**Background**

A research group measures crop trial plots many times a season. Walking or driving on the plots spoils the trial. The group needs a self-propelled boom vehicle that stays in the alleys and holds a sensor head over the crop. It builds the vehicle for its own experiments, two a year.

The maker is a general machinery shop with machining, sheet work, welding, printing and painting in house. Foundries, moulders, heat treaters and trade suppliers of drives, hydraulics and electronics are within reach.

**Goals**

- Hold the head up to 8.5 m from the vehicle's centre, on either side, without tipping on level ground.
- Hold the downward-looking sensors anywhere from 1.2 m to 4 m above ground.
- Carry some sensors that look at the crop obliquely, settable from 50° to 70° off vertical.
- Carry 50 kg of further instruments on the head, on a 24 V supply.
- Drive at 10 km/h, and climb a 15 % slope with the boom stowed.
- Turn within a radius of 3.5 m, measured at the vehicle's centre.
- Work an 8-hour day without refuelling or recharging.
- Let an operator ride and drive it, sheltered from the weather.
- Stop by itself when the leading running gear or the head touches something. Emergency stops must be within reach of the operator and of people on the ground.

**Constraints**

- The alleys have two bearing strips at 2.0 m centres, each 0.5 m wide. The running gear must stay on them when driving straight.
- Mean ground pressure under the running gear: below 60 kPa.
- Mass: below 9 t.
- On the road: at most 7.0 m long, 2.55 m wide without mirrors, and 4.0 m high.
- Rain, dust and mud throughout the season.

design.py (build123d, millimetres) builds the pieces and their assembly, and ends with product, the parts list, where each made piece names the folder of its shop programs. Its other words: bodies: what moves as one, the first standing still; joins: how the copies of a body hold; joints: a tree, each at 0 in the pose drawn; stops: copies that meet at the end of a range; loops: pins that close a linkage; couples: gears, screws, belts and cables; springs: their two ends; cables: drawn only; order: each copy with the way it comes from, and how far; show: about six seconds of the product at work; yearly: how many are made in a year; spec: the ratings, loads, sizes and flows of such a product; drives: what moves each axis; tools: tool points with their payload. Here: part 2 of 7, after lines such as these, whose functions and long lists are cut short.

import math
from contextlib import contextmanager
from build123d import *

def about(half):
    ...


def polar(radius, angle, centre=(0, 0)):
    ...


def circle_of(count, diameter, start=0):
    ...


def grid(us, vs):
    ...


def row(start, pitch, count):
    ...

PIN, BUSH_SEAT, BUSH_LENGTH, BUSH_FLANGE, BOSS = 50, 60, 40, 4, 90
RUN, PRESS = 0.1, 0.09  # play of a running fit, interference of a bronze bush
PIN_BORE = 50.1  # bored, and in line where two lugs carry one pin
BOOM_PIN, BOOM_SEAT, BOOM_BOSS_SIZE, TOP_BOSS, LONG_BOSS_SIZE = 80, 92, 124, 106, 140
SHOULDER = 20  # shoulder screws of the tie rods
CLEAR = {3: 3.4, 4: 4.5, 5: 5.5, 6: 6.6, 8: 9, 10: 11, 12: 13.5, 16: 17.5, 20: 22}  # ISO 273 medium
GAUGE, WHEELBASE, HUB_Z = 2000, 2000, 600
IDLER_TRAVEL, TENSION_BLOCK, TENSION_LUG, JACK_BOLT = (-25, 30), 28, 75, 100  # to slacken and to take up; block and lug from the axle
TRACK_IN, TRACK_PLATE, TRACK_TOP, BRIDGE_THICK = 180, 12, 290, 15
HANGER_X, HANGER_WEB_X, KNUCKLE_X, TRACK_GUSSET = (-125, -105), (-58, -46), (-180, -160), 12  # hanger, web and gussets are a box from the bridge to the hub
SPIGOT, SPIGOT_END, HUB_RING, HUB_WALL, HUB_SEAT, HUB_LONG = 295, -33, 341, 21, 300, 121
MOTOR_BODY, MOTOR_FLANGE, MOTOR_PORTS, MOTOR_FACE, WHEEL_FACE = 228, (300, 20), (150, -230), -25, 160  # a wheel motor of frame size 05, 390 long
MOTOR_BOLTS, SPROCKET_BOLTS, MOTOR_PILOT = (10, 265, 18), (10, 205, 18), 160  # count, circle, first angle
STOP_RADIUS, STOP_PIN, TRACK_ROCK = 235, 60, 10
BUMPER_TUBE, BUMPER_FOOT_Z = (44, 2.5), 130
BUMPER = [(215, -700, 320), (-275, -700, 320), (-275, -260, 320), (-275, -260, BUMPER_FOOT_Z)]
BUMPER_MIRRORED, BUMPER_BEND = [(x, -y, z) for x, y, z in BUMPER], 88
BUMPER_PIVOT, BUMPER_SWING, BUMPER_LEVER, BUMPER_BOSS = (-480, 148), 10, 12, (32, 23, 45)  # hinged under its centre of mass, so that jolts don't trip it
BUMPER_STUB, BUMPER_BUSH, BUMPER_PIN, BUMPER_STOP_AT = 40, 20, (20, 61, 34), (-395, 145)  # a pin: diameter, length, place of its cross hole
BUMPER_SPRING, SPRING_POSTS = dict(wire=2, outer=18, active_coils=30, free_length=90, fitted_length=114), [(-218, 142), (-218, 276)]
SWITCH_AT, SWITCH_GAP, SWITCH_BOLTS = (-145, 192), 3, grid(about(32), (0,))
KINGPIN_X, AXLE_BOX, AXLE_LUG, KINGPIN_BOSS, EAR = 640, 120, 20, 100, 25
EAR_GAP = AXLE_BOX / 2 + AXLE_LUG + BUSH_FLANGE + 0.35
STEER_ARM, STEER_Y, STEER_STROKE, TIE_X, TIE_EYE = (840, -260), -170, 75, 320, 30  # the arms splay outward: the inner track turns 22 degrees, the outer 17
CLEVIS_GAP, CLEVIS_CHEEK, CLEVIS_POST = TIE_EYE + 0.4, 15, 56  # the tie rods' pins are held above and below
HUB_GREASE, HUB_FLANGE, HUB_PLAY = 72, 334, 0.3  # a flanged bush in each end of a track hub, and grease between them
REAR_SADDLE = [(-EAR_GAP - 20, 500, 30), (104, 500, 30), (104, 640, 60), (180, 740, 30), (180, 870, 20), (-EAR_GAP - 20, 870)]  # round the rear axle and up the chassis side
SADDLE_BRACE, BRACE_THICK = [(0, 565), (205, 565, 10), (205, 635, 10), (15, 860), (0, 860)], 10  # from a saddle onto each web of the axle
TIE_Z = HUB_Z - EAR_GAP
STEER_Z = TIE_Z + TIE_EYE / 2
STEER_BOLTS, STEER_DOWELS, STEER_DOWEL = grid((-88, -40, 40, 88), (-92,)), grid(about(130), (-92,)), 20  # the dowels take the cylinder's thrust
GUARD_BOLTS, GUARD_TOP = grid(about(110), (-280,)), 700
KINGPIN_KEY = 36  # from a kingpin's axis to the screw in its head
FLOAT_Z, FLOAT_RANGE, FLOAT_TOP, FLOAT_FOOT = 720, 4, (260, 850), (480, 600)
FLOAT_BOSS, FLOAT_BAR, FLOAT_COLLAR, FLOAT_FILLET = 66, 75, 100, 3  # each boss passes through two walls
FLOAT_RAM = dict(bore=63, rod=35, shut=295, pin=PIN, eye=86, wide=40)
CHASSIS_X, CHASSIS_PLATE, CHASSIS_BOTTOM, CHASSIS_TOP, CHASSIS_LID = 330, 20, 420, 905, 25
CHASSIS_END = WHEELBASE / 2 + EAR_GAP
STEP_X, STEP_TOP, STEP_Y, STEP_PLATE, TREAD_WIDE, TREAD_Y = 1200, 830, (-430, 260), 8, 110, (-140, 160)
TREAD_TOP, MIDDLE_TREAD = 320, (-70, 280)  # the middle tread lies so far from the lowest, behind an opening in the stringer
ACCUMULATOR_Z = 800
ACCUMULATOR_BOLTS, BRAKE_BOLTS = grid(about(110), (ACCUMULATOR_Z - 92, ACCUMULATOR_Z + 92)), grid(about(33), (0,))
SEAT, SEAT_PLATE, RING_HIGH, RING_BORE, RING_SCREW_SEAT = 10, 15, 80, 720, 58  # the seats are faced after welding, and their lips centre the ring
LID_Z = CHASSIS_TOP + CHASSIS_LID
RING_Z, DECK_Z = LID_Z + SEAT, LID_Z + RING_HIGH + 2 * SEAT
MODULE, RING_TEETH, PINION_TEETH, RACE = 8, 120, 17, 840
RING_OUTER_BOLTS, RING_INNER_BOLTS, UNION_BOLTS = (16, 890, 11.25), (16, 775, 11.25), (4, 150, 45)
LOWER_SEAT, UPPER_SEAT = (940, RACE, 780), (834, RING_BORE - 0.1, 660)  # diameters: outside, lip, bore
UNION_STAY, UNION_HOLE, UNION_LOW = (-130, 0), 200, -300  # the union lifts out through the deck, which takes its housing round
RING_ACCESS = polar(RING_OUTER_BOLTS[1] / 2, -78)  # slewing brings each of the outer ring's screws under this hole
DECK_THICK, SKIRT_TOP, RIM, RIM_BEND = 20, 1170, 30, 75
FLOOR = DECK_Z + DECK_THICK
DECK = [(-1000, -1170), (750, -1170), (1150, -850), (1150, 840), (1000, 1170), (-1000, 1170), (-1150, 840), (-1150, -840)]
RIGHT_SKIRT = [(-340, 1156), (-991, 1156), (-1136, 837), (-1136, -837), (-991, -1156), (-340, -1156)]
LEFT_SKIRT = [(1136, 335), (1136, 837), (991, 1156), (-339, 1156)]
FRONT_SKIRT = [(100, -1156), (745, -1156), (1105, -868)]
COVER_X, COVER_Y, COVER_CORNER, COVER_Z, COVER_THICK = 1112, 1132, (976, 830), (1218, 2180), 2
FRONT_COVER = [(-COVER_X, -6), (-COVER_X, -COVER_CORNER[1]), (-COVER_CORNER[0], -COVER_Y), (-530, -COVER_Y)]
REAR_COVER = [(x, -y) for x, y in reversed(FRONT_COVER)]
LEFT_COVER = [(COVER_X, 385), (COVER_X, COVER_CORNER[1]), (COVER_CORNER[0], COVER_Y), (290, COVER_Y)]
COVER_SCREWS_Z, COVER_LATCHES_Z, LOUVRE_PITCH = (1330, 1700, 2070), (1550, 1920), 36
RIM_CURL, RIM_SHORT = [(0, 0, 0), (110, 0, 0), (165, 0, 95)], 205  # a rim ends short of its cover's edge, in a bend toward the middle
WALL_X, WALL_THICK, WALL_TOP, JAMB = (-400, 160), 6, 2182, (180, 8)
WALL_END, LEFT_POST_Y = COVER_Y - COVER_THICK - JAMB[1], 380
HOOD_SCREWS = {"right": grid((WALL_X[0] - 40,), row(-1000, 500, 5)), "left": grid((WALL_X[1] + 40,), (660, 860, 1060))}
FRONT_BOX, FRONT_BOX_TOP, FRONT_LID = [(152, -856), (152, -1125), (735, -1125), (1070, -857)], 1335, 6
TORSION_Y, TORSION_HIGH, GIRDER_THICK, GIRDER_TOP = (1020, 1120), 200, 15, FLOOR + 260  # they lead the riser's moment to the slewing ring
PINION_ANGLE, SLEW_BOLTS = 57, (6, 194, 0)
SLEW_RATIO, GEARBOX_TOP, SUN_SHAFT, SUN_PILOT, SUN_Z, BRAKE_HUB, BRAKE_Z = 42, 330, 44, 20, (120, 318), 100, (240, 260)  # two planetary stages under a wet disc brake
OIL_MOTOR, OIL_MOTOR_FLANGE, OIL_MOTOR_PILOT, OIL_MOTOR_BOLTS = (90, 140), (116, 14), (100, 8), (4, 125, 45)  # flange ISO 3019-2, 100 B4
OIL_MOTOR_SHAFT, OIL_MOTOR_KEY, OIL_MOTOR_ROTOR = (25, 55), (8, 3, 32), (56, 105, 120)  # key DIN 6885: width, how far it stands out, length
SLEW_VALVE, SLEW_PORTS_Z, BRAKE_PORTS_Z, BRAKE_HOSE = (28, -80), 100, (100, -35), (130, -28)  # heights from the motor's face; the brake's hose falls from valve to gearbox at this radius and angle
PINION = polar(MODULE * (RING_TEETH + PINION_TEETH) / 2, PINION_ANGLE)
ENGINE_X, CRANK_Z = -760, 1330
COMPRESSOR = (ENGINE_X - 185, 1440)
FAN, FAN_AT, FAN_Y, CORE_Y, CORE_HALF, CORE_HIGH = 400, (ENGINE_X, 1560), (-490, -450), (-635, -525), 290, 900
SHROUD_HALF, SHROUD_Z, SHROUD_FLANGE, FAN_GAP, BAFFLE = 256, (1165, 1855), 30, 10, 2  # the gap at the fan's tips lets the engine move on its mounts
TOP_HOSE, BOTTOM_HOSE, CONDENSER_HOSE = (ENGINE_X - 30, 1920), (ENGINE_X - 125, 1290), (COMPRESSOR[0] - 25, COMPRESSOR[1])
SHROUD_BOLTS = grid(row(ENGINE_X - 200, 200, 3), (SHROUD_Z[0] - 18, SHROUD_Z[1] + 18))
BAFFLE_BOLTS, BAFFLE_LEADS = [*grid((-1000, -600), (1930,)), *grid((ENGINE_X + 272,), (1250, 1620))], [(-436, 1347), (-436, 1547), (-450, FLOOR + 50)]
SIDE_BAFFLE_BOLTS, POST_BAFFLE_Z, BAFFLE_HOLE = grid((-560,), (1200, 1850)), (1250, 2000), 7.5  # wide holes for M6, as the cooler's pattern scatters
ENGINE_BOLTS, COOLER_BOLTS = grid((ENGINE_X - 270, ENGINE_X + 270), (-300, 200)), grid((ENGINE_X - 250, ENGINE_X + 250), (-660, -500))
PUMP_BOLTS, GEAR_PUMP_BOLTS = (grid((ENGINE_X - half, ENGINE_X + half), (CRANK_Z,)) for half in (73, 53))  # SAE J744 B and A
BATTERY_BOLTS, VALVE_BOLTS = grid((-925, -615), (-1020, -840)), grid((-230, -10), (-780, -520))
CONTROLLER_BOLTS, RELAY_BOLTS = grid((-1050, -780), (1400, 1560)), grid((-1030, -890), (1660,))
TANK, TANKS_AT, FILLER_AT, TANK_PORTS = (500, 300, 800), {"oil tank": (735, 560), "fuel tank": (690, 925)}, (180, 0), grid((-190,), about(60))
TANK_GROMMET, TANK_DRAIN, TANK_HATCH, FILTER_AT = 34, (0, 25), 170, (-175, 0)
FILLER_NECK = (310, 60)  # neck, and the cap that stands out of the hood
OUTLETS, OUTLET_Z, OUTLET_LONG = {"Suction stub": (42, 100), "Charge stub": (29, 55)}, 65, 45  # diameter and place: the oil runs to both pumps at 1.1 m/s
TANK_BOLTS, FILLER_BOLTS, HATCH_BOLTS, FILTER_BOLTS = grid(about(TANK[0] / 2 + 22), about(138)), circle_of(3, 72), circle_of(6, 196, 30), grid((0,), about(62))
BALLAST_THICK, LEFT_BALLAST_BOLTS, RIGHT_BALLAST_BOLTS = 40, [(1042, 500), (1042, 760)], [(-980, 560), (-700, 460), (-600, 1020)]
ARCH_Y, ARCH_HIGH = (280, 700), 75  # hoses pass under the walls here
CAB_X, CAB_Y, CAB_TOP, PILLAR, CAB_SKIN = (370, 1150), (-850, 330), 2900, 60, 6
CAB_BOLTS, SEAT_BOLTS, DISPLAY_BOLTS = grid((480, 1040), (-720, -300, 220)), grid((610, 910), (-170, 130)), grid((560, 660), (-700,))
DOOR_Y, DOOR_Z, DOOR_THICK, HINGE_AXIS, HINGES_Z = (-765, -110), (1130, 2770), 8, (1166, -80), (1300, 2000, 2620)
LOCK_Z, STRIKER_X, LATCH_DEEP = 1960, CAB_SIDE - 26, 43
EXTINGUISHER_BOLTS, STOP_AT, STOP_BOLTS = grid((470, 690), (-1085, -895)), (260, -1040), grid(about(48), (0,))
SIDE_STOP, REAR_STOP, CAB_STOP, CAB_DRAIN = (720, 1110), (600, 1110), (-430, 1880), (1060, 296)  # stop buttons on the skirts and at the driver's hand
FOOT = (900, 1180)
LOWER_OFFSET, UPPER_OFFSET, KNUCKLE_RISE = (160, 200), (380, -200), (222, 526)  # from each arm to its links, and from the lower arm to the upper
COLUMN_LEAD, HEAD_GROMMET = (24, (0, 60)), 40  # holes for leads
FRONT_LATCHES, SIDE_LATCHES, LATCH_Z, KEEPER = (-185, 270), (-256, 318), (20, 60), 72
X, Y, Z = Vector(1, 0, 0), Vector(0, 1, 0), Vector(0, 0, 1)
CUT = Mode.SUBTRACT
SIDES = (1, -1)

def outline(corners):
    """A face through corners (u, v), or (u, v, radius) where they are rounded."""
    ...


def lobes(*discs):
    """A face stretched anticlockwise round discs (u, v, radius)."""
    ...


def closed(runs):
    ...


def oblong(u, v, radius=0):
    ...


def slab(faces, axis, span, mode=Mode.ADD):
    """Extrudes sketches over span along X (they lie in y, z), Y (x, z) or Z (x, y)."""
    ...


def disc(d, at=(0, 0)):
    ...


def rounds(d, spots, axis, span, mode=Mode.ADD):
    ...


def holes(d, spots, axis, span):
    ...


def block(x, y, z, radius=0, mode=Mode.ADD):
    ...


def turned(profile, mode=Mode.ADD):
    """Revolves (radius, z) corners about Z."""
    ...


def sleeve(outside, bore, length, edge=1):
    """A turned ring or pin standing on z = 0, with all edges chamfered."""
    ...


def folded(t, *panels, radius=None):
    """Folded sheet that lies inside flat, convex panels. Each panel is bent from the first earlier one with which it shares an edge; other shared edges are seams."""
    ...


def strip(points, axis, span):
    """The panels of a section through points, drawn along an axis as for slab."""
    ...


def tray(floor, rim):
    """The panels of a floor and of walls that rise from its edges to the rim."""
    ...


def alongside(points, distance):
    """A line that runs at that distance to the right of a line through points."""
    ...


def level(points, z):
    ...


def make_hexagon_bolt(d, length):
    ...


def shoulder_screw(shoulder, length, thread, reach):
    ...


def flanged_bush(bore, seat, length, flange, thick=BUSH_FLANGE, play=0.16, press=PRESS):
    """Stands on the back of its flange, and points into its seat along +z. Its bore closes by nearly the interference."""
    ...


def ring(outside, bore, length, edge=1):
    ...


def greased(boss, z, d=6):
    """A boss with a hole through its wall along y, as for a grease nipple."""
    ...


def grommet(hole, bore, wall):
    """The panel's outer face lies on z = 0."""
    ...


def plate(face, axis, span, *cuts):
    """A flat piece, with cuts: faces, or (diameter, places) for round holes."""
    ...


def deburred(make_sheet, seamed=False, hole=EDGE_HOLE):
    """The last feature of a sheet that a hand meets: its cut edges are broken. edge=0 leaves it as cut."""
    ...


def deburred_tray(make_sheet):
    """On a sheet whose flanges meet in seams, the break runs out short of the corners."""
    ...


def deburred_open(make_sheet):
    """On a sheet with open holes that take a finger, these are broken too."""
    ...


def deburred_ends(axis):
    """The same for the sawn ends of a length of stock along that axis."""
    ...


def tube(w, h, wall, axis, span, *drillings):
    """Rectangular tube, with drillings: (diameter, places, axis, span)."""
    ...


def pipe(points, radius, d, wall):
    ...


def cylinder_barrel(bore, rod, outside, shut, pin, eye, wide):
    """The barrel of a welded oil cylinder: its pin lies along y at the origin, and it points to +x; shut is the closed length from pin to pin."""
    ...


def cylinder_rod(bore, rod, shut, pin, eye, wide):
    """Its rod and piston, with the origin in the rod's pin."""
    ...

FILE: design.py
def make_track_gusset():
    """It runs up past the hub's middle, and is welded to its side."""
    x, edge, foot, end = HANGER_X[1], HANGER_WEB_X[1] + 8, TRACK_TOP + BRIDGE_THICK, TRACK_IN + TRACK_PLATE
    return plate(outline([(x, foot), (end, foot), (end, foot + 20), (edge, foot + 90, 25), (edge, HUB_Z + 25, 15), (x, HUB_Z + 25)]), Y, about(TRACK_GUSSET / 2))


def make_hanger_web():
    half, foot = HUB_RING / 2, TRACK_TOP + BRIDGE_THICK
    return plate(oblong(about(half), (foot, HUB_Z - 70)), X, HANGER_WEB_X, (HUB_RING + 0.16, [(0, HUB_Z)]), (50, [(0, foot)]))  # the notch drains the box


def make_track_hub():
    """A length of tube with a ground bore; the bushes have the lead-in."""
    return greased(plate(disc(HUB_RING), Z, (0, HUB_LONG), (HUB_SEAT - PRESS, [(0, 0)])), HUB_GREASE)


def make_track_bush():
    return flanged_bush(SPIGOT, HUB_SEAT, BUSH_LENGTH, HUB_FLANGE, (HUB_SEAT - SPIGOT) / 2, HUB_PLAY, press=0)


@deburred
def make_tension_block():
    return plate(oblong(about(TENSION_BLOCK), about(25), 4), X, (0, 20), (CLEAR[16], [(0, 0)]))


@deburred
def make_tension_lug():
    return plate(oblong((0, 30), about(25)), Y, (0, 20), (12, [(14, 0)]))


BUMPER_BASE, LEVER_FACE = -TRACK_IN - TRACK_PLATE, BUMPER[-1][0] + BUMPER_TUBE[0] / 2 + BUMPER_LEVER  # spring and switch lie between these faces


@deburred
def make_bumper_foot():
    """A lever: the edge of its wide hole meets the stop at both ends of the swing, and its tail covers the switch until the bar is pushed."""
    stop, pivot = Vector(BUMPER_STOP_AT), Vector(BUMPER_PIVOT)
    swung = pivot + (stop - pivot).rotate(Axis.Z, BUMPER_SWING)
    shape = lobes((*BUMPER_PIVOT, 30), (SPRING_POSTS[0][0] - 7, 160, 42), (*SWITCH_AT, 20))
    return plate(shape, X, about(BUMPER_LEVER / 2), (BUMPER_BOSS[0] + 0.3, [BUMPER_PIVOT]), (BUMPER_PIN[0] + (swung - stop).length, [tuple((stop + swung) / 2)]), (BUMPER_PIN[0] + 0.3, SPRING_POSTS[:1]))


def make_bumper_stub():
    return plate(disc(BUMPER_BOSS[0]), Z, (0, BUMPER_STUB), (16, [(0, 0)]))


def make_bumper_boss():
    return ring(*BUMPER_BOSS, 0.5)


def make_bumper_bush():
    return ring(BUMPER_BOSS[1] + 0.05, SHOULDER + 0.04, BUMPER_BUSH, 0.3)


def make_bumper_pin():
    """One is the bumper's stop; its spring is hooked through the other two."""
    d, length, hole = BUMPER_PIN
    return greased(plate(disc(d), Z, (0, length)), hole, 6)


def make_bumper_spring():
    outside, wire = BUMPER_SPRING["outer"], BUMPER_SPRING["wire"]
    return plate(disc(outside), Z, (0, BUMPER_SPRING["fitted_length"]), (outside - 2 * wire, [(0, 0)]))


def make_bumper_switch():
    with BuildPart() as switch:
        footed(about(20), about(20), BUMPER_BASE - LEVER_FACE - SWITCH_GAP, SWITCH_BOLTS, 6, 7, 4)
    return switch.part


def make_left_bumper():
    return pipe(BUMPER, BUMPER_BEND, *BUMPER_TUBE)


def make_right_bumper():
    return mirror(make_left_bumper(), Plane.XZ)


def make_bumper_cap():
    return plate(disc(BUMPER_TUBE[0] - 2 * BUMPER_TUBE[1] - 0.2), Z, (0, 3))


# ---------------------------------------------------------------- knuckles and axles

KINGPIN = KINGPIN_X - GAUGE / 2  # in the track unit's frame
EAR_TOOLING = (CLEAR[6], grid((90,), about(70)))  # they hold an ear while it is bored


@deburred
def make_knuckle_plate():
    stop = (0, HUB_Z - STOP_RADIUS)
    return plate(lobes((0, HUB_Z, HUB_RING / 2), (*stop, STOP_PIN / 2 + 22)), X, KNUCKLE_X, (MOTOR_PORTS[0] + 4, [(0, HUB_Z)]), (STOP_PIN + 0.3, [stop]))


def make_knuckle_spigot():
    length = SPIGOT_END - KNUCKLE_X[1]
    with BuildPart() as spigot:
        r, b, neck = SPIGOT / 2, MOTOR_BODY / 2, length - 52
        turned([(r - 18, 0), (r - 8, 0), (r, 8), (r, length - 1), (r - 1, length), (b + 1, length), (b, length - 1), (b, neck), (r - 18, neck)])  # with a weld chamfer at its foot
        holes(16, circle_of(*MOTOR_BOLTS), Z, (length - 40, length))
    return spigot.part


@deburred_ends(Axis.Z)
def make_rock_stop():
    return plate(disc(STOP_PIN), Z, (0, HANGER_X[1] - KNUCKLE_X[0]))


@deburred
def make_upper_ear():
    root = KNUCKLE_X[0] - KINGPIN
    return plate(outline([(root, -125), (root, 125), (-70, 62, 60), (-70, -62, 60)]), Z, (0, EAR), (PIN_BORE, [(0, 0)]), (10, [(KINGPIN_KEY, 0)]), EAR_TOOLING)


@deburred
def make_steering_arm():
    root, (x, y) = KNUCKLE_X[0] - KINGPIN, (STEER_ARM[0] - KINGPIN_X, STEER_ARM[1])
    return plate(outline([(root, -168), (root, 125), (-70, 62, 60), (-70, -62, 60), (x - 22, y - 32, 40), (x + 32, y - 32, 30), (x + 32, -168, 10)]), Z, about(EAR / 2), (PIN_BORE, [(0, 0)]), (16, [(x, y)]), EAR_TOOLING)


@deburred
def make_knuckle_gusset():
    root, tip, under = KNUCKLE_X[0], KINGPIN - 20, TIE_Z - EAR
    return plate(outline([(root, under), (tip, under), (tip, under - 15), (root, under - 120)]), Y, about(6))


def make_clevis_post():
    return plate(disc(50), Z, (0, CLEVIS_GAP))


@deburred
def make_clevis_cheek():
    return plate(lobes((0, 0, 26), (0, CLEVIS_POST, 31)), Z, (0, CLEVIS_CHEEK), (SHOULDER + RUN, [(0, 0)]))


def make_clevis_screw():
    return shoulder_screw(SHOULDER, CLEVIS_GAP + CLEVIS_CHEEK, 16, 22)


def make_kingpin():
    length = 2 * (EAR_GAP + EAR) + 1.6
    with BuildPart() as pin:
        turned([(0, -12), (47, -12), (48, -11), (48, 0), (PIN / 2, 0), (PIN / 2, length - 2), (PIN / 2 - 1, length), (0, length)])
        holes(CLEAR[10], [(KINGPIN_KEY, 0)], Z, (-12, 0))
    return pin.part


def axle_beam(*drillings):
    return tube(AXLE_BOX, AXLE_BOX, 10, X, about(KINGPIN_X - KINGPIN_BOSS / 2 - 5), *drillings)


def make_rear_axle_beam():
    return axle_beam()


def make_front_axle_beam():
    return axle_beam((FLOAT_BAR + 0.4, grid(about(FLOAT_FOOT[0]), (FLOAT_FOOT[1] - HUB_Z,)), Y, about(AXLE_BOX)))


def make_axle_lug():
    return plate(lobes((0, 0, 72), (-200, 0, 32)), Z, (0, AXLE_LUG), (KINGPIN_BOSS + 0.4, [(0, 0)]))


def make_kingpin_boss():
    return greased(ring(KINGPIN_BOSS, BUSH_SEAT, AXLE_BOX + 2 * AXLE_LUG), AXLE_BOX / 2 + AXLE_LUG)


@deburred
def make_axle_saddle():
    top = HUB_Z + AXLE_BOX / 2
    return plate(lobes((0, FLOAT_Z + 12, 72), (-190, top + 8, 8), (190, top + 8, 8)), Y, about(10), (KINGPIN_BOSS + 0.4, [(0, FLOAT_Z + 12)]))


@deburred
def make_rear_saddle():
    """Welded to all four walls of the axle's tube, it takes weight and torque from the webs."""
    return plate(outline(REAR_SADDLE), X, about(CHASSIS_PLATE / 2), Pos(0, HUB_Z) * oblong(*[about(AXLE_BOX / 2 + 0.2)] * 2, 20.2))


def make_saddle_brace():
    return plate(outline(SADDLE_BRACE), Y, about(BRACE_THICK / 2))


@deburred
def make_steering_shelf():
    under = HUB_Z - AXLE_BOX / 2
    return plate(oblong(about(165), (STEER_Y + 52, 35), 15), Z, (under - 20, under), (16, STEER_BOLTS), (STEER_DOWEL - 0.02, STEER_DOWELS))


def make_steering_cylinder_barrel():
    axis, under = [(STEER_Y, STEER_Z)], HUB_Z - AXLE_BOX / 2
    with BuildPart() as barrel:
        rounds(96, axis, X, about(170))
        block(about(155), (STEER_Y, -AXLE_BOX / 2 - 5), (under, under + 20), 10)
        block(about(130), (GUARD_BOLTS[0][1] - 20, STEER_Y), (STEER_Z - 25, STEER_Z + 25), 10)  # shock valves
        rounds(30, GUARD_BOLTS, Z, (STEER_Z, GUARD_TOP - 3))  # ports, which carry the guard
        holes(80, axis, X, about(STEER_STROKE + 35))
        holes(40 + RUN, axis, X, about(170))
        holes(CLEAR[16], STEER_BOLTS, Z, (under, under + 20))
        holes(STEER_DOWEL + 0.02, STEER_DOWELS, Z, (under, under + 20))
        holes(8, GUARD_BOLTS, Z, (GUARD_TOP - 23, GUARD_TOP - 3))
    return barrel.part


def make_steering_cylinder_rod():
    y = STEER_Y
    with BuildPart() as rod:
        rounds(40, [(y, STEER_Z)], X, about(TIE_X - 32))
        rounds(80 - RUN, [(y, STEER_Z)], X, about(35))
        for side in SIDES:
            block(sorted(side * (TIE_X + x) for x in (-48, 24)), (y - 22, y + 22), (TIE_Z - 24, TIE_Z + CLEVIS_GAP + CLEVIS_CHEEK))
            block(sorted(side * (TIE_X + x) for x in (-30, 24)), (y - 22, y + 22), (TIE_Z, TIE_Z + CLEVIS_GAP), mode=CUT)
        holes(SHOULDER + RUN, grid(about(TIE_X), (y,)), Z, (TIE_Z, TIE_Z + CLEVIS_GAP + CLEVIS_CHEEK))
        holes(16, grid(about(TIE_X), (y,)), Z, (TIE_Z - 24, TIE_Z))
    return rod.part


def make_steering_dowel():
    return ring(STEER_DOWEL, 0, 40, 1.5)


def make_tie_rod():
    ends = [(0, 0), (math.dist(STEER_ARM, (TIE_X, STEER_Y)), 0)]
    with BuildPart() as rod:
        rounds(26, [(0, TIE_EYE / 2)], X, (0, ends[1][0]))
        rounds(50, ends, Z, (0.1, TIE_EYE))
        holes(SHOULDER + 0.04, ends, Z, (0, TIE_EYE))
    return rod.part


@deburred_tray
def make_axle_guard():
    half, front, bottom, knee = 215, -420, 386, GUARD_TOP - 30
    face = [(-half, front, bottom), (half, front, bottom), (half, front, knee), (-half, front, knee)]
    with BuildPart() as guard:
        folded(3, face, *strip([(front, knee), (front + 60, GUARD_TOP), (-240, GUARD_TOP)], X, about(half)),
               *([(x, front, bottom), (x, front + 90, bottom), (x, front + 90, knee - 5), (x, front, knee)] for x in about(half)), radius=4)
        holes(CLEAR[8], GUARD_BOLTS, Z, (GUARD_TOP - 3, GUARD_TOP))
    return guard.part


def float_stub(shank):
    """A boss and, in one with it, the pin of a float cylinder's eye, whose shoulder lies on z = 0."""
    r, end = PIN / 2, FLOAT_RAM["wide"] + 0.4
    with BuildPart() as boss:
        turned([*shank, (r, 0, FLOAT_FILLET), (r, end - 1), (r - 1, end), (0, end)])
        holes(12, [(0, 0)], Z, (end - 26, end))
    return boss.part


def make_float_boss():
    r, back = FLOAT_BAR / 2, -FLOAT_BOSS - AXLE_BOX / 2 - EAR_GAP - CHASSIS_PLATE - 10
    return float_stub([(0, back), (r - 1, back), (r, back + 1), (r, -1), (r - 1, 0)])


def make_float_foot():
    r, collar, back = FLOAT_BAR / 2, FLOAT_COLLAR / 2, -FLOAT_BOSS - AXLE_BOX - 10
    return float_stub([(0, back), (r - 1, back), (r, back + 1), (r, -FLOAT_BOSS), (collar - 1, -FLOAT_BOSS), (collar, 1 - FLOAT_BOSS), (collar, -1), (collar - 1, 0)])


def relieved(half):
    """A float cylinder's bushes are shorter than its eyes, and clear the pins' fillets."""
    with BuildPart() as piece:
        add(half)
        for side in SIDES:
            holes(PIN + 2 * FLOAT_FILLET + 1, [(0, 0)], Y, (side * FLOAT_RAM["wide"] / 2, side * (FLOAT_RAM["wide"] / 2 - FLOAT_FILLET)))
    return piece.part


def make_float_cylinder_barrel():
    return relieved(cylinder_barrel(outside=75, **FLOAT_RAM))


def make_float_cylinder_rod():
    return relieved(cylinder_rod(**FLOAT_RAM))


# ---------------------------------------------------------------- chassis

@deburred
def make_chassis_side():
    seat_z = HUB_Z + AXLE_BOX / 2
    corners = [(-CHASSIS_END, CHASSIS_TOP), (-CHASSIS_END, seat_z + 55), (-850, seat_z + 55, 60), (-620, CHASSIS_BOTTOM, 60), (620, CHASSIS_BOTTOM, 60), (850, seat_z, 60), (CHASSIS_END, seat_z), (CHASSIS_END, CHASSIS_TOP)]
    return plate(outline(corners), X, (0, CHASSIS_PLATE), (130, [(-700, 790), (700, 790)]))


def cross_plate(bottom, *cuts):
    half = CHASSIS_X + CHASSIS_PLATE
    return plate(outline([(-half, CHASSIS_TOP), (-half, 715), (-150, bottom, 40), (150, bottom, 40), (half, 715), (half, CHASSIS_TOP)]), Y, (0, CHASSIS_PLATE), *cuts)


FLOAT_HOLES = (FLOAT_BAR + 0.4, grid(about(FLOAT_TOP[0]), FLOAT_TOP[1:]))


@deburred
def make_chassis_nose():
    return cross_plate(650, (KINGPIN_BOSS + 0.4, [(0, FLOAT_Z + 12)]), FLOAT_HOLES, (80, [(0, 850)]))


@deburred_open
def make_chassis_tail():
    return cross_plate(650, (10, ACCUMULATOR_BOLTS), (60, [(-240, 800), (240, 800)]))


def make_pivot_eye():
    with BuildPart() as eye:
        sleeve(KINGPIN_BOSS, PIN + 0.3, CHASSIS_PLATE)  # room for the welding jig's error
        holes(10, [(KINGPIN_KEY, 0)], Z, (0, CHASSIS_PLATE))
    return eye.part


@deburred
def make_pivot_bulkhead():
    corners = [(-CHASSIS_X, CHASSIS_TOP), (-CHASSIS_X, 715), (-150, 650, 40), (150, 650, 40), (CHASSIS_X, 715), (CHASSIS_X, CHASSIS_TOP)]
    return plate(outline(corners), Y, (0, CHASSIS_PLATE), (KINGPIN_BOSS + 0.4, [(0, FLOAT_Z + 12)]), FLOAT_HOLES, (80, [(0, 850)]))


@deburred
def make_chassis_bulkhead():
    return plate(oblong(about(CHASSIS_X), (CHASSIS_BOTTOM + 20, CHASSIS_TOP)), Y, about(CHASSIS_PLATE / 2), oblong(about(220), (560, 850), 80))


@deburred
def make_chassis_lid():
    half, end = CHASSIS_X + CHASSIS_PLATE + 15, CHASSIS_END + CHASSIS_PLATE
    side = [(half, -end, 20), (half, -480, 100), (490, -200, 200), (490, 200, 200), (half, 480, 100), (half, end, 20)]
    return plate(outline([*side, *((-x, -y, r) for x, y, r in side)]), Z, (CHASSIS_TOP, LID_Z), (100, [(0, 0)]), (16, circle_of(*RING_OUTER_BOLTS)), (10, circle_of(*UNION_BOLTS)),
                 [oblong(about(220), (y - 130, y + 130), 60) for y in (-710, 710)])


@deburred
def make_step_shelf():
    front, back = STEP_Y
    with BuildPart() as shelf:
        folded(4, *strip([(front, STEP_TOP - 60), (front, STEP_TOP), (back, STEP_TOP), (back, STEP_TOP - 280)], X, about((STEP_X - STEP_PLATE - CHASSIS_X - CHASSIS_PLATE) / 2)), radius=5)
    return shelf.part


STEP_FOOT = [(TREAD_Y[0], 260, 10), (TREAD_Y[1], 260, 10), (TREAD_Y[1], 330, 10), (TREAD_Y[0] + 70, 330, 10)]  # between the sweeps of both belts, steered and rocked


@deburred
def make_step_stringer():
    front, back = STEP_Y
    corners = [(front, STEP_TOP), (front, STEP_TOP - 80), (-300, STEP_TOP - 80, 10), *STEP_FOOT, (-135, STEP_TOP - 290, 10), (back, STEP_TOP - 290), (back, STEP_TOP)]
    return plate(outline(corners), X, about(STEP_PLATE / 2), Pos(MIDDLE_TREAD) * oblong((TREAD_Y[0] + 20, TREAD_Y[1] - 20), (TREAD_TOP, TREAD_TOP + 150), 12))


@deburred
def make_step_leg():
    return plate(outline([(-325, STEP_TOP - 4), *STEP_FOOT, (-225, STEP_TOP - 4)]), X, about(STEP_PLATE / 2))


@deburred
def make_step_tread():
    front, back = TREAD_Y[0] + 15, TREAD_Y[1] - 15
    with BuildPart() as tread:
        folded(4, *strip([(front, 270), (front, TREAD_TOP), (back, TREAD_TOP), (back, 270)], X, about(TREAD_WIDE / 2)), radius=5)
        holes(24, grid(about(25), row(front + 48, 58, 4)), Z, (TREAD_TOP - 10, TREAD_TOP))
    return tread.part


def make_accumulator():
    z = ACCUMULATOR_Z
    with BuildPart() as vessel:
        rounds(150, [(90, z)], X, about(215))
        fillet(vessel.edges().filter_by(GeomType.CIRCLE), 55)
        for x in (-110, 110):
            slab(lobes((90, z, 80), (12, z + 38, 10), (12, z - 38, 10)), X, (x - 42, x - 18))
            slab(oblong((x - 42, x + 15), (z - 105, z + 105)), Y, (0, 8))
        holes(CLEAR[10], ACCUMULATOR_BOLTS, Y, (0, 8))
    return vessel.part


def make_brake_valve():
    """It hangs under the union, between the accumulator and the brakes, and vents them when its coil is dead."""
    with BuildPart() as valve:
        block(about(60), about(45), (-60, 0), 5)
        rounds(36, [(0, -30)], X, (60, 130))  # coil
        holes(CLEAR[8], BRAKE_BOLTS, Z, (-60, 0))
    return valve.part


# ---------------------------------------------------------------- slewing ring

def gear(teeth, phase=0):
    """The outline of an involute spur gear of 20 degrees, with a tooth's middle at the phase angle."""
    pitch = MODULE * teeth / 2
    base, involute = pitch * math.cos(math.radians(20)), lambda a: math.tan(a) - a
    half = lambda r: math.degrees((math.pi * MODULE / 4 - 0.15) / pitch + involute(math.radians(20)) - involute(math.acos(min(1, base / r))))
    root, foot, tip = pitch - 1.25 * MODULE, max(base, pitch - 1.25 * MODULE), pitch + MODULE
    flank = lambda middle, side: [Vector(polar(r, middle + side * half(r))) for r in (foot, (foot + tip) / 2, tip)]
    runs = []
    for middle in row(phase, 360 / teeth, teeth):
        feet = [[(Vector(polar(root, middle + side * half(foot))),)] * (root < foot) for side in (-1, 1)]
        runs += [*feet[0], flank(middle, -1), flank(middle, 1)[::-1], *feet[1]]
    return closed(runs)


def make_slewing_ring_outer():
    with BuildPart() as outer:
        slab(gear(RING_TEETH), Z, (0, 70))
        holes(RACE + 0.1, [(0, 0)], Z, (0, 70))
        holes(CLEAR[16], circle_of(*RING_OUTER_BOLTS), Z, (0, 70))
        holes(26, circle_of(*RING_OUTER_BOLTS), Z, (RING_SCREW_SEAT, 70))
    return outer.part


def make_slewing_ring_inner():
    with BuildPart() as inner:
        rounds(RACE, [(0, 0)], Z, (10, RING_HIGH))
        holes(RING_BORE, [(0, 0)], Z, (10, RING_HIGH))
        holes(16, circle_of(*RING_INNER_BOLTS), Z, (40, RING_HIGH))
    return inner.part


def seat_tooling(size):
    """These holes hold a seat while it is faced."""
    return circle_of(8, size[2] + 26)


def ring_seat(size, bolts, faced=True):
    outside, lip, bore = size
    with BuildPart() as piece:
        rounds(outside, [(0, 0)], Z, (0, SEAT if faced else SEAT_PLATE))
        rounds(lip, [(0, 0)], Z, (0, SEAT_PLATE))
        for d, spots in ((bore, [(0, 0)]), (CLEAR[16], circle_of(*bolts)), (CLEAR[6], seat_tooling(size))):
            holes(d, spots, Z, (0, SEAT_PLATE))
    return piece.part


def make_lower_ring_seat():
    return ring_seat(LOWER_SEAT, RING_OUTER_BOLTS)


def make_upper_ring_seat():
    return ring_seat(UPPER_SEAT, RING_INNER_BOLTS)


def make_rotary_union_stem():
    with BuildPart() as stem:
        turned([(20, UNION_LOW), (45, UNION_LOW), (45, 0), (90, 0), (90, 15), (35, 15), (35, 200), (20, 200)])
        holes(CLEAR[10], circle_of(*UNION_BOLTS), Z, (0, 15))
        holes(8, BRAKE_BOLTS, Z, (UNION_LOW, UNION_LOW + 20))
    return stem.part


def make_rotary_union_housing():
    floor = FLOOR - LID_Z
    with BuildPart() as housing:
        turned([(35.05, 15.2), (60, 15.2), (60, 205), (45, 205), (45, 250), (0, 250), (0, 200.2), (35.05, 200.2)])
        block((UNION_STAY[0] - 20, -50), about(20), (floor, floor + 12), 8)  # torque arm
        holes(CLEAR[10], [UNION_STAY], Z, (floor, floor + 12))
    return housing.part


# ---------------------------------------------------------------- turret

def shifted(spots, by):
    return [(u + by[0], v + by[1]) for u, v in spots]


@deburred
def make_deck():
    return plate(outline([(*corner, 60) for corner in DECK]), Z, (DECK_Z, FLOOR), (170.4, [PINION]), (UNION_HOLE, [(0, 0)]), (40, [RING_ACCESS]), (14, [CAB_DRAIN]), (CLEAR[16], circle_of(*RING_INNER_BOLTS)),
                 (12, [*shifted(circle_of(*SLEW_BOLTS), PINION), *ENGINE_BOLTS, *CAB_BOLTS]), (10, [*COOLER_BOLTS, *VALVE_BOLTS, UNION_STAY]), (8, [*BATTERY_BOLTS, *SEAT_BOLTS, *DISPLAY_BOLTS]),
                 (16, [*LEFT_BALLAST_BOLTS, *RIGHT_BALLAST_BOLTS]), (30, [(-120, -1080), (-120, 560)]), oblong((ENGINE_X - 120, ENGINE_X + 120), (-260, 120), 40))


def skirt(plan, *stop):
    """stop: the place of a stop button, and the axis and span of its holes."""
    with BuildPart() as piece:
        folded(4, *strip(plan, Z, (FLOOR, SKIRT_TOP)), radius=RIM_BEND - 2)
        if stop:
            holes(14, stop[:1], *stop[1:])
            holes(6, shifted(STOP_BOLTS, stop[0]), *stop[1:])
    return piece.part


def rail_line(plan):
    return level(alongside(plan, -2), SKIRT_TOP + RIM / 2)


def make_right_skirt():
    return skirt(RIGHT_SKIRT, SIDE_STOP, X, (RIGHT_SKIRT[2][0], -COVER_X))


def make_left_skirt():
    return skirt(LEFT_SKIRT, REAR_STOP, Y, (COVER_Y, LEFT_SKIRT[2][1]))


def make_front_skirt():
    return skirt(FRONT_SKIRT)


def make_right_rail():
    return pipe(rail_line(RIGHT_SKIRT), RIM_BEND, RIM, 2.5)


def make_left_rail():
    return pipe(rail_line(LEFT_SKIRT), RIM_BEND, RIM, 2.5)


def make_front_rail():
    return pipe(rail_line(FRONT_SKIRT), RIM_BEND, RIM, 2.5)


@deburred
def make_nose_plate():
    left, right = FRONT_SKIRT[0][0] - 2, RIGHT_SKIRT[-1][0] + 2
    with BuildPart() as nose:
        folded(4, *strip([(right, -1168), (right, -1130), (left, -1130), (left, -1168)], Z, (FLOOR, SKIRT_TOP + 20)), radius=5)
    return nose.part


def wall(side, start, screws):
    x = WALL_X[side > 0]
    with BuildPart() as piece:
        folded(WALL_THICK, *strip([(x, FLOOR), (x, WALL_TOP), (x + side * 65, WALL_TOP)], Y, (start, WALL_END)), radius=10)
        holes(6, screws, Z, (WALL_TOP - WALL_THICK, WALL_TOP))
        slab(oblong(ARCH_Y, (FLOOR - 20, FLOOR + ARCH_HIGH), 15), X, (x, x + side * WALL_THICK), CUT)
        holes(BOOM_PIN + 10, [FOOT, plus(FOOT, LOWER_OFFSET)], X, (x, x + side * WALL_THICK))  # for the riser's pins
        slab(oblong((TORSION_Y[0] - 0.3, WALL_END), (FLOOR, FLOOR + TORSION_HIGH + 0.3)), X, (x, x + side * WALL_THICK), CUT)
        if side < 0:
            slab([oblong((y, y + 22), (1780, 2080), 10) for y in row(-1000, LOUVRE_PITCH, 10)], X, (x, x - WALL_THICK), CUT)
            slab(oblong((-1020, -805), (FLOOR - 20, FLOOR + 90), 15), X, (x, x - WALL_THICK), CUT)  # leads pass here
            holes(6, [*CONTROLLER_BOLTS, *RELAY_BOLTS], X, (x, x - WALL_THICK))
    return piece.part


@deburred
def make_right_wall():
    return wall(-1, -WALL_END, HOOD_SCREWS["right"])

@deburred
def make_left_wall():
    return wall(1, 600, HOOD_SCREWS["left"])


def make_torsion_box():
    return tube(TORSION_Y[1] - TORSION_Y[0], TORSION_HIGH, 10, X, (WALL_X[0] - WALL_THICK, WALL_X[1] + WALL_THICK))


def make_right_girder():
    return plate(oblong((720, WALL_END), (FLOOR, GIRDER_TOP)), X, (-GIRDER_THICK, 0), (BOOM_PIN + 10, [FOOT]))


def make_left_girder():
    arches = [oblong(y, (FLOOR - 20, FLOOR + high), 15) for y, high in (((550, ARCH_Y[1] + 5), ARCH_HIGH), ((315, 357), 55), ((-295, -205), 55))]  # hoses and leads pass here
    return plate(outline([(WALL_END, FLOOR), (WALL_END, GIRDER_TOP), (250, GIRDER_TOP, 200), (-440, FLOOR + 90, 20), (-440, FLOOR)]), X, (0, GIRDER_THICK), arches, (BOOM_PIN + 10, [FOOT]))


@deburred
def make_jamb():
    return plate(oblong((0, JAMB[0]), (FLOOR, WALL_TOP)), Y, about(JAMB[1] / 2), (6, grid((JAMB[0] - 22,), COVER_SCREWS_Z)))


def make_cover_post():
    return tube(40, 80, 6, Z, (FLOOR, WALL_TOP), (6, grid(about(24), COVER_SCREWS_Z), X, (0, 20)), (5, grid((-24,), COVER_LATCHES_Z), X, (0, 20)), (6, grid((0,), POST_BAFFLE_Z), Y, (0, 40)))


def facet(plan, k):
    """The plane of a cover's panel: origin on the ground under its middle, y up, z outward."""
    a, b = Vector(plan[k]), Vector(plan[k + 1])
    return Plane((a + b) / 2, x_dir=b - a, z_dir=(b - a).cross(Z))


def louvres(start, count, z):
    return [oblong((u, u + 18), z, 8) for u in row(start, LOUVRE_PITCH, count)]


def cover(plan, cuts, side_screws, end_screws, size=6):
    with BuildPart() as piece:
        folded(COVER_THICK, *strip(plan, Z, COVER_Z), radius=RIM_BEND - RIM / 2 - COVER_THICK)
        for k, faces in enumerate(cuts):
            if faces:
                extrude([facet(plan, k) * face for face in faces], amount=5, both=True, mode=CUT)
        holes(CLEAR[size], side_screws, X, about(COVER_X))
        holes(CLEAR[6], grid((end_screws,), COVER_SCREWS_Z), Y, about(COVER_Y))
    return piece.part


CORNER_VENT, COOLER_VENT, SIGHT_WINDOW = (about(80), (1400, 2080)), ((-230, 280), (1720, 2040)), ((10, 155), (1420, 1645))
EXHAUST = (530, 1370)


@deburred
def make_front_cover():
    side = [oblong(*COOLER_VENT, 15), *(slot for start in (-300, -100, 150) for slot in louvres(start, 4, (1340, 1470)))]
    return cover(FRONT_COVER, [side, [oblong(*CORNER_VENT, 10)], [oblong(*SIGHT_WINDOW, 15)]], grid((-24,), COVER_SCREWS_Z), WALL_X[0] - JAMB[0] + 22)


@deburred
def make_rear_cover():
    side = [*(slot for start in (-310, -160, -10) for slot in louvres(start, 3, (1930, 2060))), *(slot for start, count in ((-320, 3), (10, 2), (130, 4)) for slot in louvres(start, count, (1340, 1470))),
            lobes(*((418 - EXHAUST[0], EXHAUST[1] + z, 55) for z in about(25))), oblong((215, 330), (1990, 2075), 35)]
    return cover(REAR_COVER, [[], [oblong(*CORNER_VENT, 10)], side], grid((24,), COVER_SCREWS_Z), WALL_X[0] - JAMB[0] + 22)


@deburred
def make_left_cover():
    mesh = [oblong((u, u + 8), (1380, 1510), 3) for u in row(-100, 16, 13)]
    return cover(LEFT_COVER, [louvres(-130, 9, (1380, 1510)), mesh, louvres(-200, 11, (1380, 1510))], grid((LEFT_POST_Y - 24 + KEEPER,), COVER_LATCHES_Z), WALL_X[1] + JAMB[0] - 22, 5)


def rim_line(plan):
    *rest, end = [Vector(p) for p in alongside(plan, RIM / 2)][:: -1 if plan is LEFT_COVER else 1]
    return [tuple(p) for p in (*rest, end + (rest[-1] - end).normalized() * RIM_SHORT)]


def make_right_rim():
    return pipe(rim_line(FRONT_COVER), RIM_BEND, RIM, 2.5)


def make_left_rim():
    return pipe(rim_line(LEFT_COVER), RIM_BEND, RIM, 2.5)


def make_rim_curl():
    return pipe(RIM_CURL, RIM_BEND, RIM, 2.5)


def make_rail_cap():
    return plate(disc(RIM - 5.2), Z, (0, 2))


def grille(vent, pitch):
    (u0, u1), (z0, z1) = vent
    rows = round((z1 - z0) / 170)
    slots = [oblong((u, u + pitch / 2), (z + 5, z + (z1 - z0) / rows - 5)) for u in row(u0 + pitch / 4, pitch, int((u1 - u0) / pitch)) for z in row(z0, (z1 - z0) / rows, rows)]
    return plate(oblong((u0 - 15, u1 + 15), (z0 - 15, z1 + 15), 8), Z, (-COVER_THICK - 1.5, -COVER_THICK), slots)


@deburred
def make_corner_grille():
    return grille(CORNER_VENT, 20)


@deburred
def make_cooler_grille():
    return grille(COOLER_VENT, 20)


def pane(window, axis, span, radius, lap=14):
    (u0, u1), (v0, v1) = window
    return plate(oblong((u0 - lap, u1 + lap), (v0 - lap, v1 + lap), radius), axis, span)


def make_sight_window():
    return pane(SIGHT_WINDOW, Z, (-COVER_THICK - 4, -COVER_THICK), 15)


def hood(plan, closing, screws, *cuts):
    return plate(outline([plan[0], *((*corner, RIM_BEND - RIM / 2) for corner in plan[1:-1]), plan[-1], *closing]), Z, (WALL_TOP, WALL_TOP + 3), (7, screws), *cuts)  # ISO 273 coarse


@deburred
def make_right_hood():
    return hood([(WALL_X[0] - 15, COVER_Y), *REAR_COVER[1:3], *FRONT_COVER[1:3], (WALL_X[0] - 15, -COVER_Y)], [], HOOD_SCREWS["right"])


@deburred_open
def make_left_hood():
    return hood([(COVER_X, CAB_Y[1] + 3), *LEFT_COVER[1:3], (WALL_X[1] + 15, COVER_Y)], [(WALL_X[1] + 15, CAB_Y[1] + 3)], HOOD_SCREWS["left"], (140, shifted(TANKS_AT.values(), FILLER_AT)))


@deburred
def make_front_box():
    with BuildPart() as box:
        folded(3, *strip(FRONT_BOX, Z, (FLOOR, FRONT_BOX_TOP)), radius=5)
    return box.part


@deburred
def make_front_box_lid():
    return plate(outline(FRONT_BOX), Z, (FRONT_BOX_TOP, FRONT_BOX_TOP + FRONT_LID), (6, [*EXTINGUISHER_BOLTS, *shifted(STOP_BOLTS, STOP_AT)]), (14, [STOP_AT]))


def make_extinguisher():
    axis = [(-990, 88)]
    with BuildPart() as bottle:
        rounds(150, axis, X, (390, 830))
        fillet(bottle.edges().filter_by(GeomType.CIRCLE), 50)
        rounds(40, axis, X, (330, 392))
        for x in (470, 690):
            rounds(156, axis, X, (x + 16, x + 46))
            block((x - 14, x + 46), (-1100, -880), (0, 4))
            block((x + 16, x + 46), (-1030, -950), (0, 30))
        holes(CLEAR[6], EXTINGUISHER_BOLTS, Z, (0, 4))
    return bottle.part


def make_stop_button():
    with BuildPart() as button:
        block(about(58), about(34), (0, 5), 6)
        block(about(36), about(34), (0, 52), 6)
        turned([(0, 52), (13, 52), (13, 68), (20, 68), (20, 78), (12, 84), (0, 84)])
        holes(CLEAR[6], STOP_BOLTS, Z, (0, 5))
    return button.part


# ---------------------------------------------------------------- engine, hydraulics and electrics

def make_slew_drive_housing():
    pilot, deep = OIL_MOTOR_PILOT
    with BuildPart() as housing:
        turned([(30.05, -DECK_THICK + 2), (84, -DECK_THICK + 2), (85, -DECK_THICK + 3), (85, 0), (110, 0), (110, 20), (78, 20), (78, 110), (84, 120), (84, 260), (78, 270), (78, GEARBOX_TOP),
                (pilot / 2 + 1, GEARBOX_TOP), (pilot / 2, GEARBOX_TOP - 1), (pilot / 2, GEARBOX_TOP - deep - 2), (0, GEARBOX_TOP - deep - 2), (0, SUN_Z[0]), (30.05, SUN_Z[0])])
        holes(SUN_SHAFT + RUN, [(0, 0)], Z, (SUN_Z[0], GEARBOX_TOP))
        holes(BRAKE_HUB + 1, [(0, 0)], Z, (BRAKE_Z[0] - 0.2, BRAKE_Z[1] + 0.2))
        holes(CLEAR[12], circle_of(*SLEW_BOLTS), Z, (0, 20))
        holes(10, circle_of(*OIL_MOTOR_BOLTS), Z, (GEARBOX_TOP - 26, GEARBOX_TOP))
    return housing.part


def make_slew_drive_pinion():
    with BuildPart() as pinion:
        slab(gear(PINION_TEETH, PINION_ANGLE), Z, (RING_Z + 4 - FLOOR, -DECK_THICK - 4))
        rounds(60, [(0, 0)], Z, (-DECK_THICK - 4, SUN_Z[0] - 0.2))
        holes(SUN_PILOT + RUN, [(0, 0)], Z, (SUN_Z[0] - SUN_PILOT - 1, SUN_Z[0]))  # the input shaft's end runs here
    return pinion.part


def make_slew_drive_input():
    """The first sun's shaft with the brake's hub; planets and discs lie undrawn in the housing."""
    (bore, reach), (key, proud, _), (foot, top) = OIL_MOTOR_SHAFT, OIL_MOTOR_KEY, SUN_Z
    floor = GEARBOX_TOP - reach - 3
    with BuildPart() as sun:
        turned([(0, foot), (SUN_SHAFT / 2, foot), (SUN_SHAFT / 2, top), (bore / 2 + 1, top), (bore / 2, top - 1), (bore / 2, floor), (0, floor)])
        rounds(SUN_PILOT, [(0, 0)], Z, (foot - SUN_PILOT, foot))
        rounds(BRAKE_HUB, [(0, 0)], Z, BRAKE_Z)
        block((0, bore / 2 + proud + 0.3), about(key / 2 + RUN), (floor, top), mode=CUT)
    return sun.part


def make_slew_motor_case():
    """It stands on the face of its flange."""
    (body, high), (square, thick), (pilot, deep), (rotor, *rotor_z) = OIL_MOTOR, OIL_MOTOR_FLANGE, OIL_MOTOR_PILOT, OIL_MOTOR_ROTOR
    r = (pilot - RUN) / 2
    with BuildPart() as case:
        turned([(0, -deep), (r - 1, -deep), (r, 1 - deep), (r, 0), (body / 2, 0), (body / 2, high, 5), (0, high)])
        block(about(square / 2), about(square / 2), (0, thick), 14)
        block(about(SLEW_VALVE[0]), (SLEW_VALVE[1], -30), (SLEW_PORTS_Z - 30, SLEW_PORTS_Z + 30), 5)  # ports, cross-line relief and the brake's shuttle valve
        holes(OIL_MOTOR_SHAFT[0] + RUN / 2, [(0, 0)], Z, (-deep, rotor_z[0]))
        holes(rotor + RUN, [(0, 0)], Z, (rotor_z[0] - 0.2, rotor_z[1] + 0.2))
        holes(CLEAR[10], circle_of(*OIL_MOTOR_BOLTS), Z, (0, thick))
    return case.part


def make_slew_motor_shaft():
    (d, reach), (key, proud, long), (rotor, *rotor_z) = OIL_MOTOR_SHAFT, OIL_MOTOR_KEY, OIL_MOTOR_ROTOR
    r = d / 2 - 0.02
    with BuildPart() as shaft:
        turned([(0, -reach), (r - 1, -reach), (r, 1 - reach), (r, rotor_z[0]), (rotor / 2, rotor_z[0]), (rotor / 2, rotor_z[1]), (0, rotor_z[1])])
        block((0, d / 2 + proud), about(key / 2), (5 - reach, 5 + long - reach))
    return shaft.part


def make_engine():
    x, crank = ENGINE_X, [(ENGINE_X, CRANK_Z)]
    with BuildPart() as engine:
        slab(outline([(x - 110, FLOOR + 50), (x + 110, FLOOR + 50), (x + 170, CRANK_Z - 60), (x + 170, CRANK_Z + 60), (x + 115, CRANK_Z + 150), (x + 115, 1720),
                      (x - 115, 1720), (x - 115, CRANK_Z + 150), (x - 170, CRANK_Z + 60), (x - 170, CRANK_Z - 60)]), Y, (-350, 240))
        block((x - 85, x + 85), (-330, 220), (1720, 1800), 40)  # rocker cover
        rounds(420, crank, Y, (240, 360))  # flywheel housing
        rounds(150, crank, Y, (-390, -350))
        rounds(70, [FAN_AT], Y, (FAN_Y[1], -350))
        rounds(FAN, [FAN_AT], Y, FAN_Y)
        rounds(140, [(x + 180, 1600)], Y, (-370, -190))  # alternator
        rounds(100, [(x + 190, 1420)], Y, (30, 242))  # starter
        rounds(120, [COMPRESSOR], Y, (-370, -190))  # refrigerant compressor
        block((x - 200, x - 110), (-280, 200), (1620, 1690), 30)  # exhaust manifold
        rounds(70, [(x - 160, 150)], Z, (1690, 1860))
        rounds(200, [(x - 140, 1930)], Y, (60, 600))  # silencer
        rounds(60, [(x + 60, -150)], Z, (1800, 1880))
        rounds(180, [(x + 110, 1930)], Y, (-330, 20))  # air cleaner
        for y in (-300, 200):
            block((x - 220, x + 220), (y - 35, y + 35), (1200, 1290))
            rounds(90, grid((x - 200, x + 200), (y,)), Z, (FLOOR + 10, 1200))
            for side in SIDES:
                block(sorted((x + side * 150, x + side * 295)), (y - 50, y + 50), (FLOOR, FLOOR + 10), 20)
        holes(CLEAR[12], ENGINE_BOLTS, Z, (FLOOR, FLOOR + 10))
        holes(12, PUMP_BOLTS, Y, (330, 360))
    return engine.part


def make_travel_pump():
    with BuildPart() as pump:
        slab(lobes((*PUMP_BOLTS[0], 16), (ENGINE_X, CRANK_Z - 5, 55), (*PUMP_BOLTS[1], 16), (ENGINE_X, CRANK_Z + 5, 55)), Y, (360, 380))
        rounds(100, [(ENGINE_X, CRANK_Z)], Y, (380, 450))
        slab(oblong((ENGINE_X - 92, ENGINE_X + 92), (CRANK_Z - 95, CRANK_Z + 95), 35), Y, (450, 620))
        block((ENGINE_X - 60, ENGINE_X + 60), (460, 560), (CRANK_Z + 95, CRANK_Z + 150), 10)  # swash control
        holes(CLEAR[12], PUMP_BOLTS, Y, (360, 380))
        holes(10, GEAR_PUMP_BOLTS, Y, (595, 620))
    return pump.part


def make_gear_pump():
    with BuildPart() as pump:
        slab(oblong((ENGINE_X - 66, ENGINE_X + 66), (CRANK_Z - 45, CRANK_Z + 45), 30), Y, (620, 635))
        slab(oblong((ENGINE_X - 40, ENGINE_X + 40), (CRANK_Z - 65, CRANK_Z + 65), 25), Y, (635, 760))
        holes(CLEAR[10], GEAR_PUMP_BOLTS, Y, (620, 635))
    return pump.part


def footed(x, y, high, bolts, screw, foot=6, radius=8):
    """The case of a bought unit that stands on z = 0, on a flange that reaches round its bolts."""
    us, vs = zip(*bolts)
    block((min(x[0], min(us) - 2 * screw), max(x[1], max(us) + 2 * screw)), (min(y[0], min(vs) - 2 * screw), max(y[1], max(vs) + 2 * screw)), (0, foot), 5)
    block(x, y, (0, high), radius)
    holes(CLEAR[screw], bolts, Z, (0, foot))


def make_cooler():
    outer, back = ENGINE_X - CORE_HALF, CORE_Y[1]
    with BuildPart() as cooler:
        footed((outer, ENGINE_X + CORE_HALF), CORE_Y, CORE_HIGH, COOLER_BOLTS, 10)
        slab([oblong((ENGINE_X - 260, ENGINE_X + 260), (z, z + 30)) for z in row(120, 50, 14)], Y, (CORE_Y[0], CORE_Y[0] + 10), CUT)
        rounds(60, [(ENGINE_X, sum(CORE_Y) / 2)], Z, (CORE_HIGH, CORE_HIGH + 30))
        holes(6, shifted([*SHROUD_BOLTS, *BAFFLE_BOLTS], (0, -FLOOR)), Y, (back, back - 14))
        holes(6, shifted(SIDE_BAFFLE_BOLTS, (0, -FLOOR)), X, (outer, outer + 14))
    return cooler.part


def make_fan_shroud():
    """The fan turns half within it, and draws through the whole core."""
    back, face, x = CORE_Y[1], sum(FAN_Y) / 2, (ENGINE_X - SHROUD_HALF, ENGINE_X + SHROUD_HALF)
    frame = lambda y: [(x[i], y, SHROUD_Z[j]) for i, j in ((0, 0), (1, 0), (1, 1), (0, 1))]
    flanges = [strip([(back + BAFFLE, z), (back + BAFFLE, z - side * SHROUD_FLANGE)], X, x)[0] for z, side in zip(SHROUD_Z, SIDES)]
    with BuildPart() as shroud:
        folded(BAFFLE, *tray(frame(face), frame(back + BAFFLE)), *flanges)
        for d, spots in ((FAN + 2 * FAN_GAP, [FAN_AT]), (46, [BOTTOM_HOSE]), (24, [CONDENSER_HOSE]), (BAFFLE_HOLE, SHROUD_BOLTS)):
            holes(d, spots, Y, (back, face))
    return shroud.part


def make_cooler_baffle():
    """It closes the bay over the core and between core and wall."""
    outer, inner, wall_x, low, top = ENGINE_X - CORE_HALF, ENGINE_X + SHROUD_HALF + 5, WALL_X[0] - WALL_THICK - 1, FLOOR + 7, WALL_TOP - 1
    corners = [(outer, top), (outer, 1892), (inner, 1892, 8), (inner, 1758), (inner + 26, 1758, 10), (inner + 26, 1698, 10), (inner, 1698), (inner, low), (wall_x, low), (wall_x, top - 7, 12), (wall_x - 61, top - 7), (wall_x - 61, top)]
    return plate(outline(corners), Y, (CORE_Y[1], CORE_Y[1] + BAFFLE), (44, [TOP_HOSE]), (HEAD_GROMMET, BAFFLE_LEADS), (BAFFLE_HOLE, BAFFLE_BOLTS))


def make_side_baffle():
    """From the core to the cover's post: it leads all that the side grille and louvres let in to the front of the core."""
    x, cover_x = ENGINE_X - CORE_HALF, COVER_THICK - COVER_X
    with BuildPart() as baffle:
        folded(BAFFLE, *strip([(x, sum(CORE_Y) / 2), (x, -40), (cover_x + 1, -40)], Z, (FLOOR + 14, WALL_TOP - 1)))
        holes(BAFFLE_HOLE, SIDE_BAFFLE_BOLTS, X, (x - BAFFLE, x))
        holes(BAFFLE_HOLE, grid((cover_x + 20,), POST_BAFFLE_Z), Y, (-40 - BAFFLE, -40))
    return baffle.part


def make_battery():
    with BuildPart() as battery:
        footed((-900, -640), (-1080, -780), 220, BATTERY_BOLTS, 8)
        rounds(20, [(-860, -820), (-680, -820)], Z, (220, 240))
    return battery.part


def make_valve_bank():
    with BuildPart() as bank:
        footed((-205, -35), (-810, -490), 110, VALVE_BOLTS, 10, 12)
        rounds(34, grid((-165, -75), row(-776, 42, 7)), Z, (110, 160))  # solenoids
    return bank.part


def make_vehicle_controller():
    with BuildPart() as controller:
        footed((-1030, -800), (1380, 1580), 55, CONTROLLER_BOLTS, 6)
        for u in row(-1010, 30, 7):
            block((u, u + 10), (1400, 1560), (55, 65))
    return controller.part


def make_safety_relay():
    with BuildPart() as relay:
        footed((-1012, -908), (1625, 1695), 70, RELAY_BOLTS, 6)
    return relay.part


def make_left_ballast():
    with BuildPart() as ballast:
        slab(outline([(440, 385), (1065, 385), (1065, 840), (990, 1105), (370, 1105), (370, 620), (440, 590)]), Z, (FLOOR, FLOOR + BALLAST_THICK))
        holes(CLEAR[16], LEFT_BALLAST_BOLTS, Z, (FLOOR, FLOOR + BALLAST_THICK))
        holes(10, [spot for at in TANKS_AT.values() for spot in shifted(TANK_BOLTS, at)], Z, (FLOOR + BALLAST_THICK - 28, FLOOR + BALLAST_THICK))
    return ballast.part


def make_right_ballast():
    return plate(outline([(-630, 400), (-630, 740), (-550, 780), (-550, 1100), (-950, 1100), (-1070, 830), (-1070, 400)]), Z, (FLOOR, FLOOR + BALLAST_THICK), (CLEAR[16], RIGHT_BALLAST_BOLTS))


def make_tank_base():
    return plate(oblong(about(TANK[0] / 2 + 40), about(TANK[1] / 2 + 10), 15), Z, (0, 5), (CLEAR[10], TANK_BOLTS))


def tank_wall(*cuts):
    x, y = TANK[0] / 2, TANK[1] / 2
    with BuildPart() as half:
        folded(3, *strip([(-x + 3, -y), (x, -y), (x, y)], Z, (5, TANK[2])), radius=5)
        for d, spot in cuts:
            holes(d, [spot], X, (x - 3, x))
    return half.part


def make_tank_wall():
    return tank_wall()


def make_drain_wall():
    return tank_wall((20, TANK_DRAIN))


def make_outlet_wall():
    return tank_wall(*((d - 4, (-y, OUTLET_Z)) for d, y in OUTLETS.values()))


def outlet(name):
    return plate(disc(OUTLETS[name][0]), Z, (0, OUTLET_LONG), (OUTLETS[name][0] - 4, [(0, 0)]))


def make_suction_stub():
    return outlet("Suction stub")


def make_charge_stub():
    return outlet("Charge stub")


def make_drain_socket():
    return plate(disc(30), Z, (0, 16), (16, [(0, 0)]))


def make_drain_plug():
    return make_hexagon_bolt(16, 14)


def tank_top(*cuts):
    return plate(oblong(about(TANK[0] / 2), about(TANK[1] / 2), 8), Z, (TANK[2], TANK[2] + 5), (52, [FILLER_AT]), (5, shifted(FILLER_BOLTS, FILLER_AT)), (TANK_HATCH, [(0, 0)]), (6, HATCH_BOLTS), *cuts)


def make_fuel_tank_top():
    return tank_top((TANK_GROMMET, TANK_PORTS))


def make_oil_tank_top():
    return tank_top((92, [FILTER_AT]), (6, shifted(FILTER_BOLTS, FILTER_AT)))


def make_tank_hatch():
    """For cleaning; it is bedded on sealant."""
    return plate(disc(TANK_HATCH + 50), Z, (0, 4), (CLEAR[6], HATCH_BOLTS))


def make_return_filter():
    with BuildPart() as unit:
        footed(about(50), about(50), 90, FILTER_BOLTS, 6, radius=12)
        turned([(0, -620), (20, -620), (20, -260), (45, -240), (45, 0), (0, 0)])  # bowl, and the pipe that ends under the oil
    return unit.part


def make_fuel_grommet():
    return grommet(TANK_GROMMET, 10, 5)


def make_filler_cap():
    neck, cap = FILLER_NECK
    with BuildPart() as piece:
        turned([(0, -80), (24, -80), (24, 0), (42, 0), (42, 3), (24, 3), (24, neck), (29, neck), (29, neck + cap), (0, neck + cap + 5)])
        holes(CLEAR[5], FILLER_BOLTS, Z, (0, 3))
    return piece.part


# ---------------------------------------------------------------- cab

CAB_SPAN_X, CAB_SPAN_Y = (CAB_X[0] + PILLAR, CAB_X[1] - PILLAR), (CAB_Y[0] + PILLAR, CAB_Y[1] - PILLAR)
CAB_FRONT, CAB_BACK = CAB_Y[0] + 6, CAB_Y[1] - 6
HINGE_BOLTS = [z + dz for z in HINGES_Z for dz in about(32)]
HANDLE_BOLTS, LATCH_BOLTS = grid((-735, -645), (LOCK_Z,)), grid((-712, -668), (LOCK_Z,))
PLUNGER = [(sum(y for y, _ in LATCH_BOLTS) / 2, LOCK_Z)]  # the handle's button trips the latch through the door's cross bar
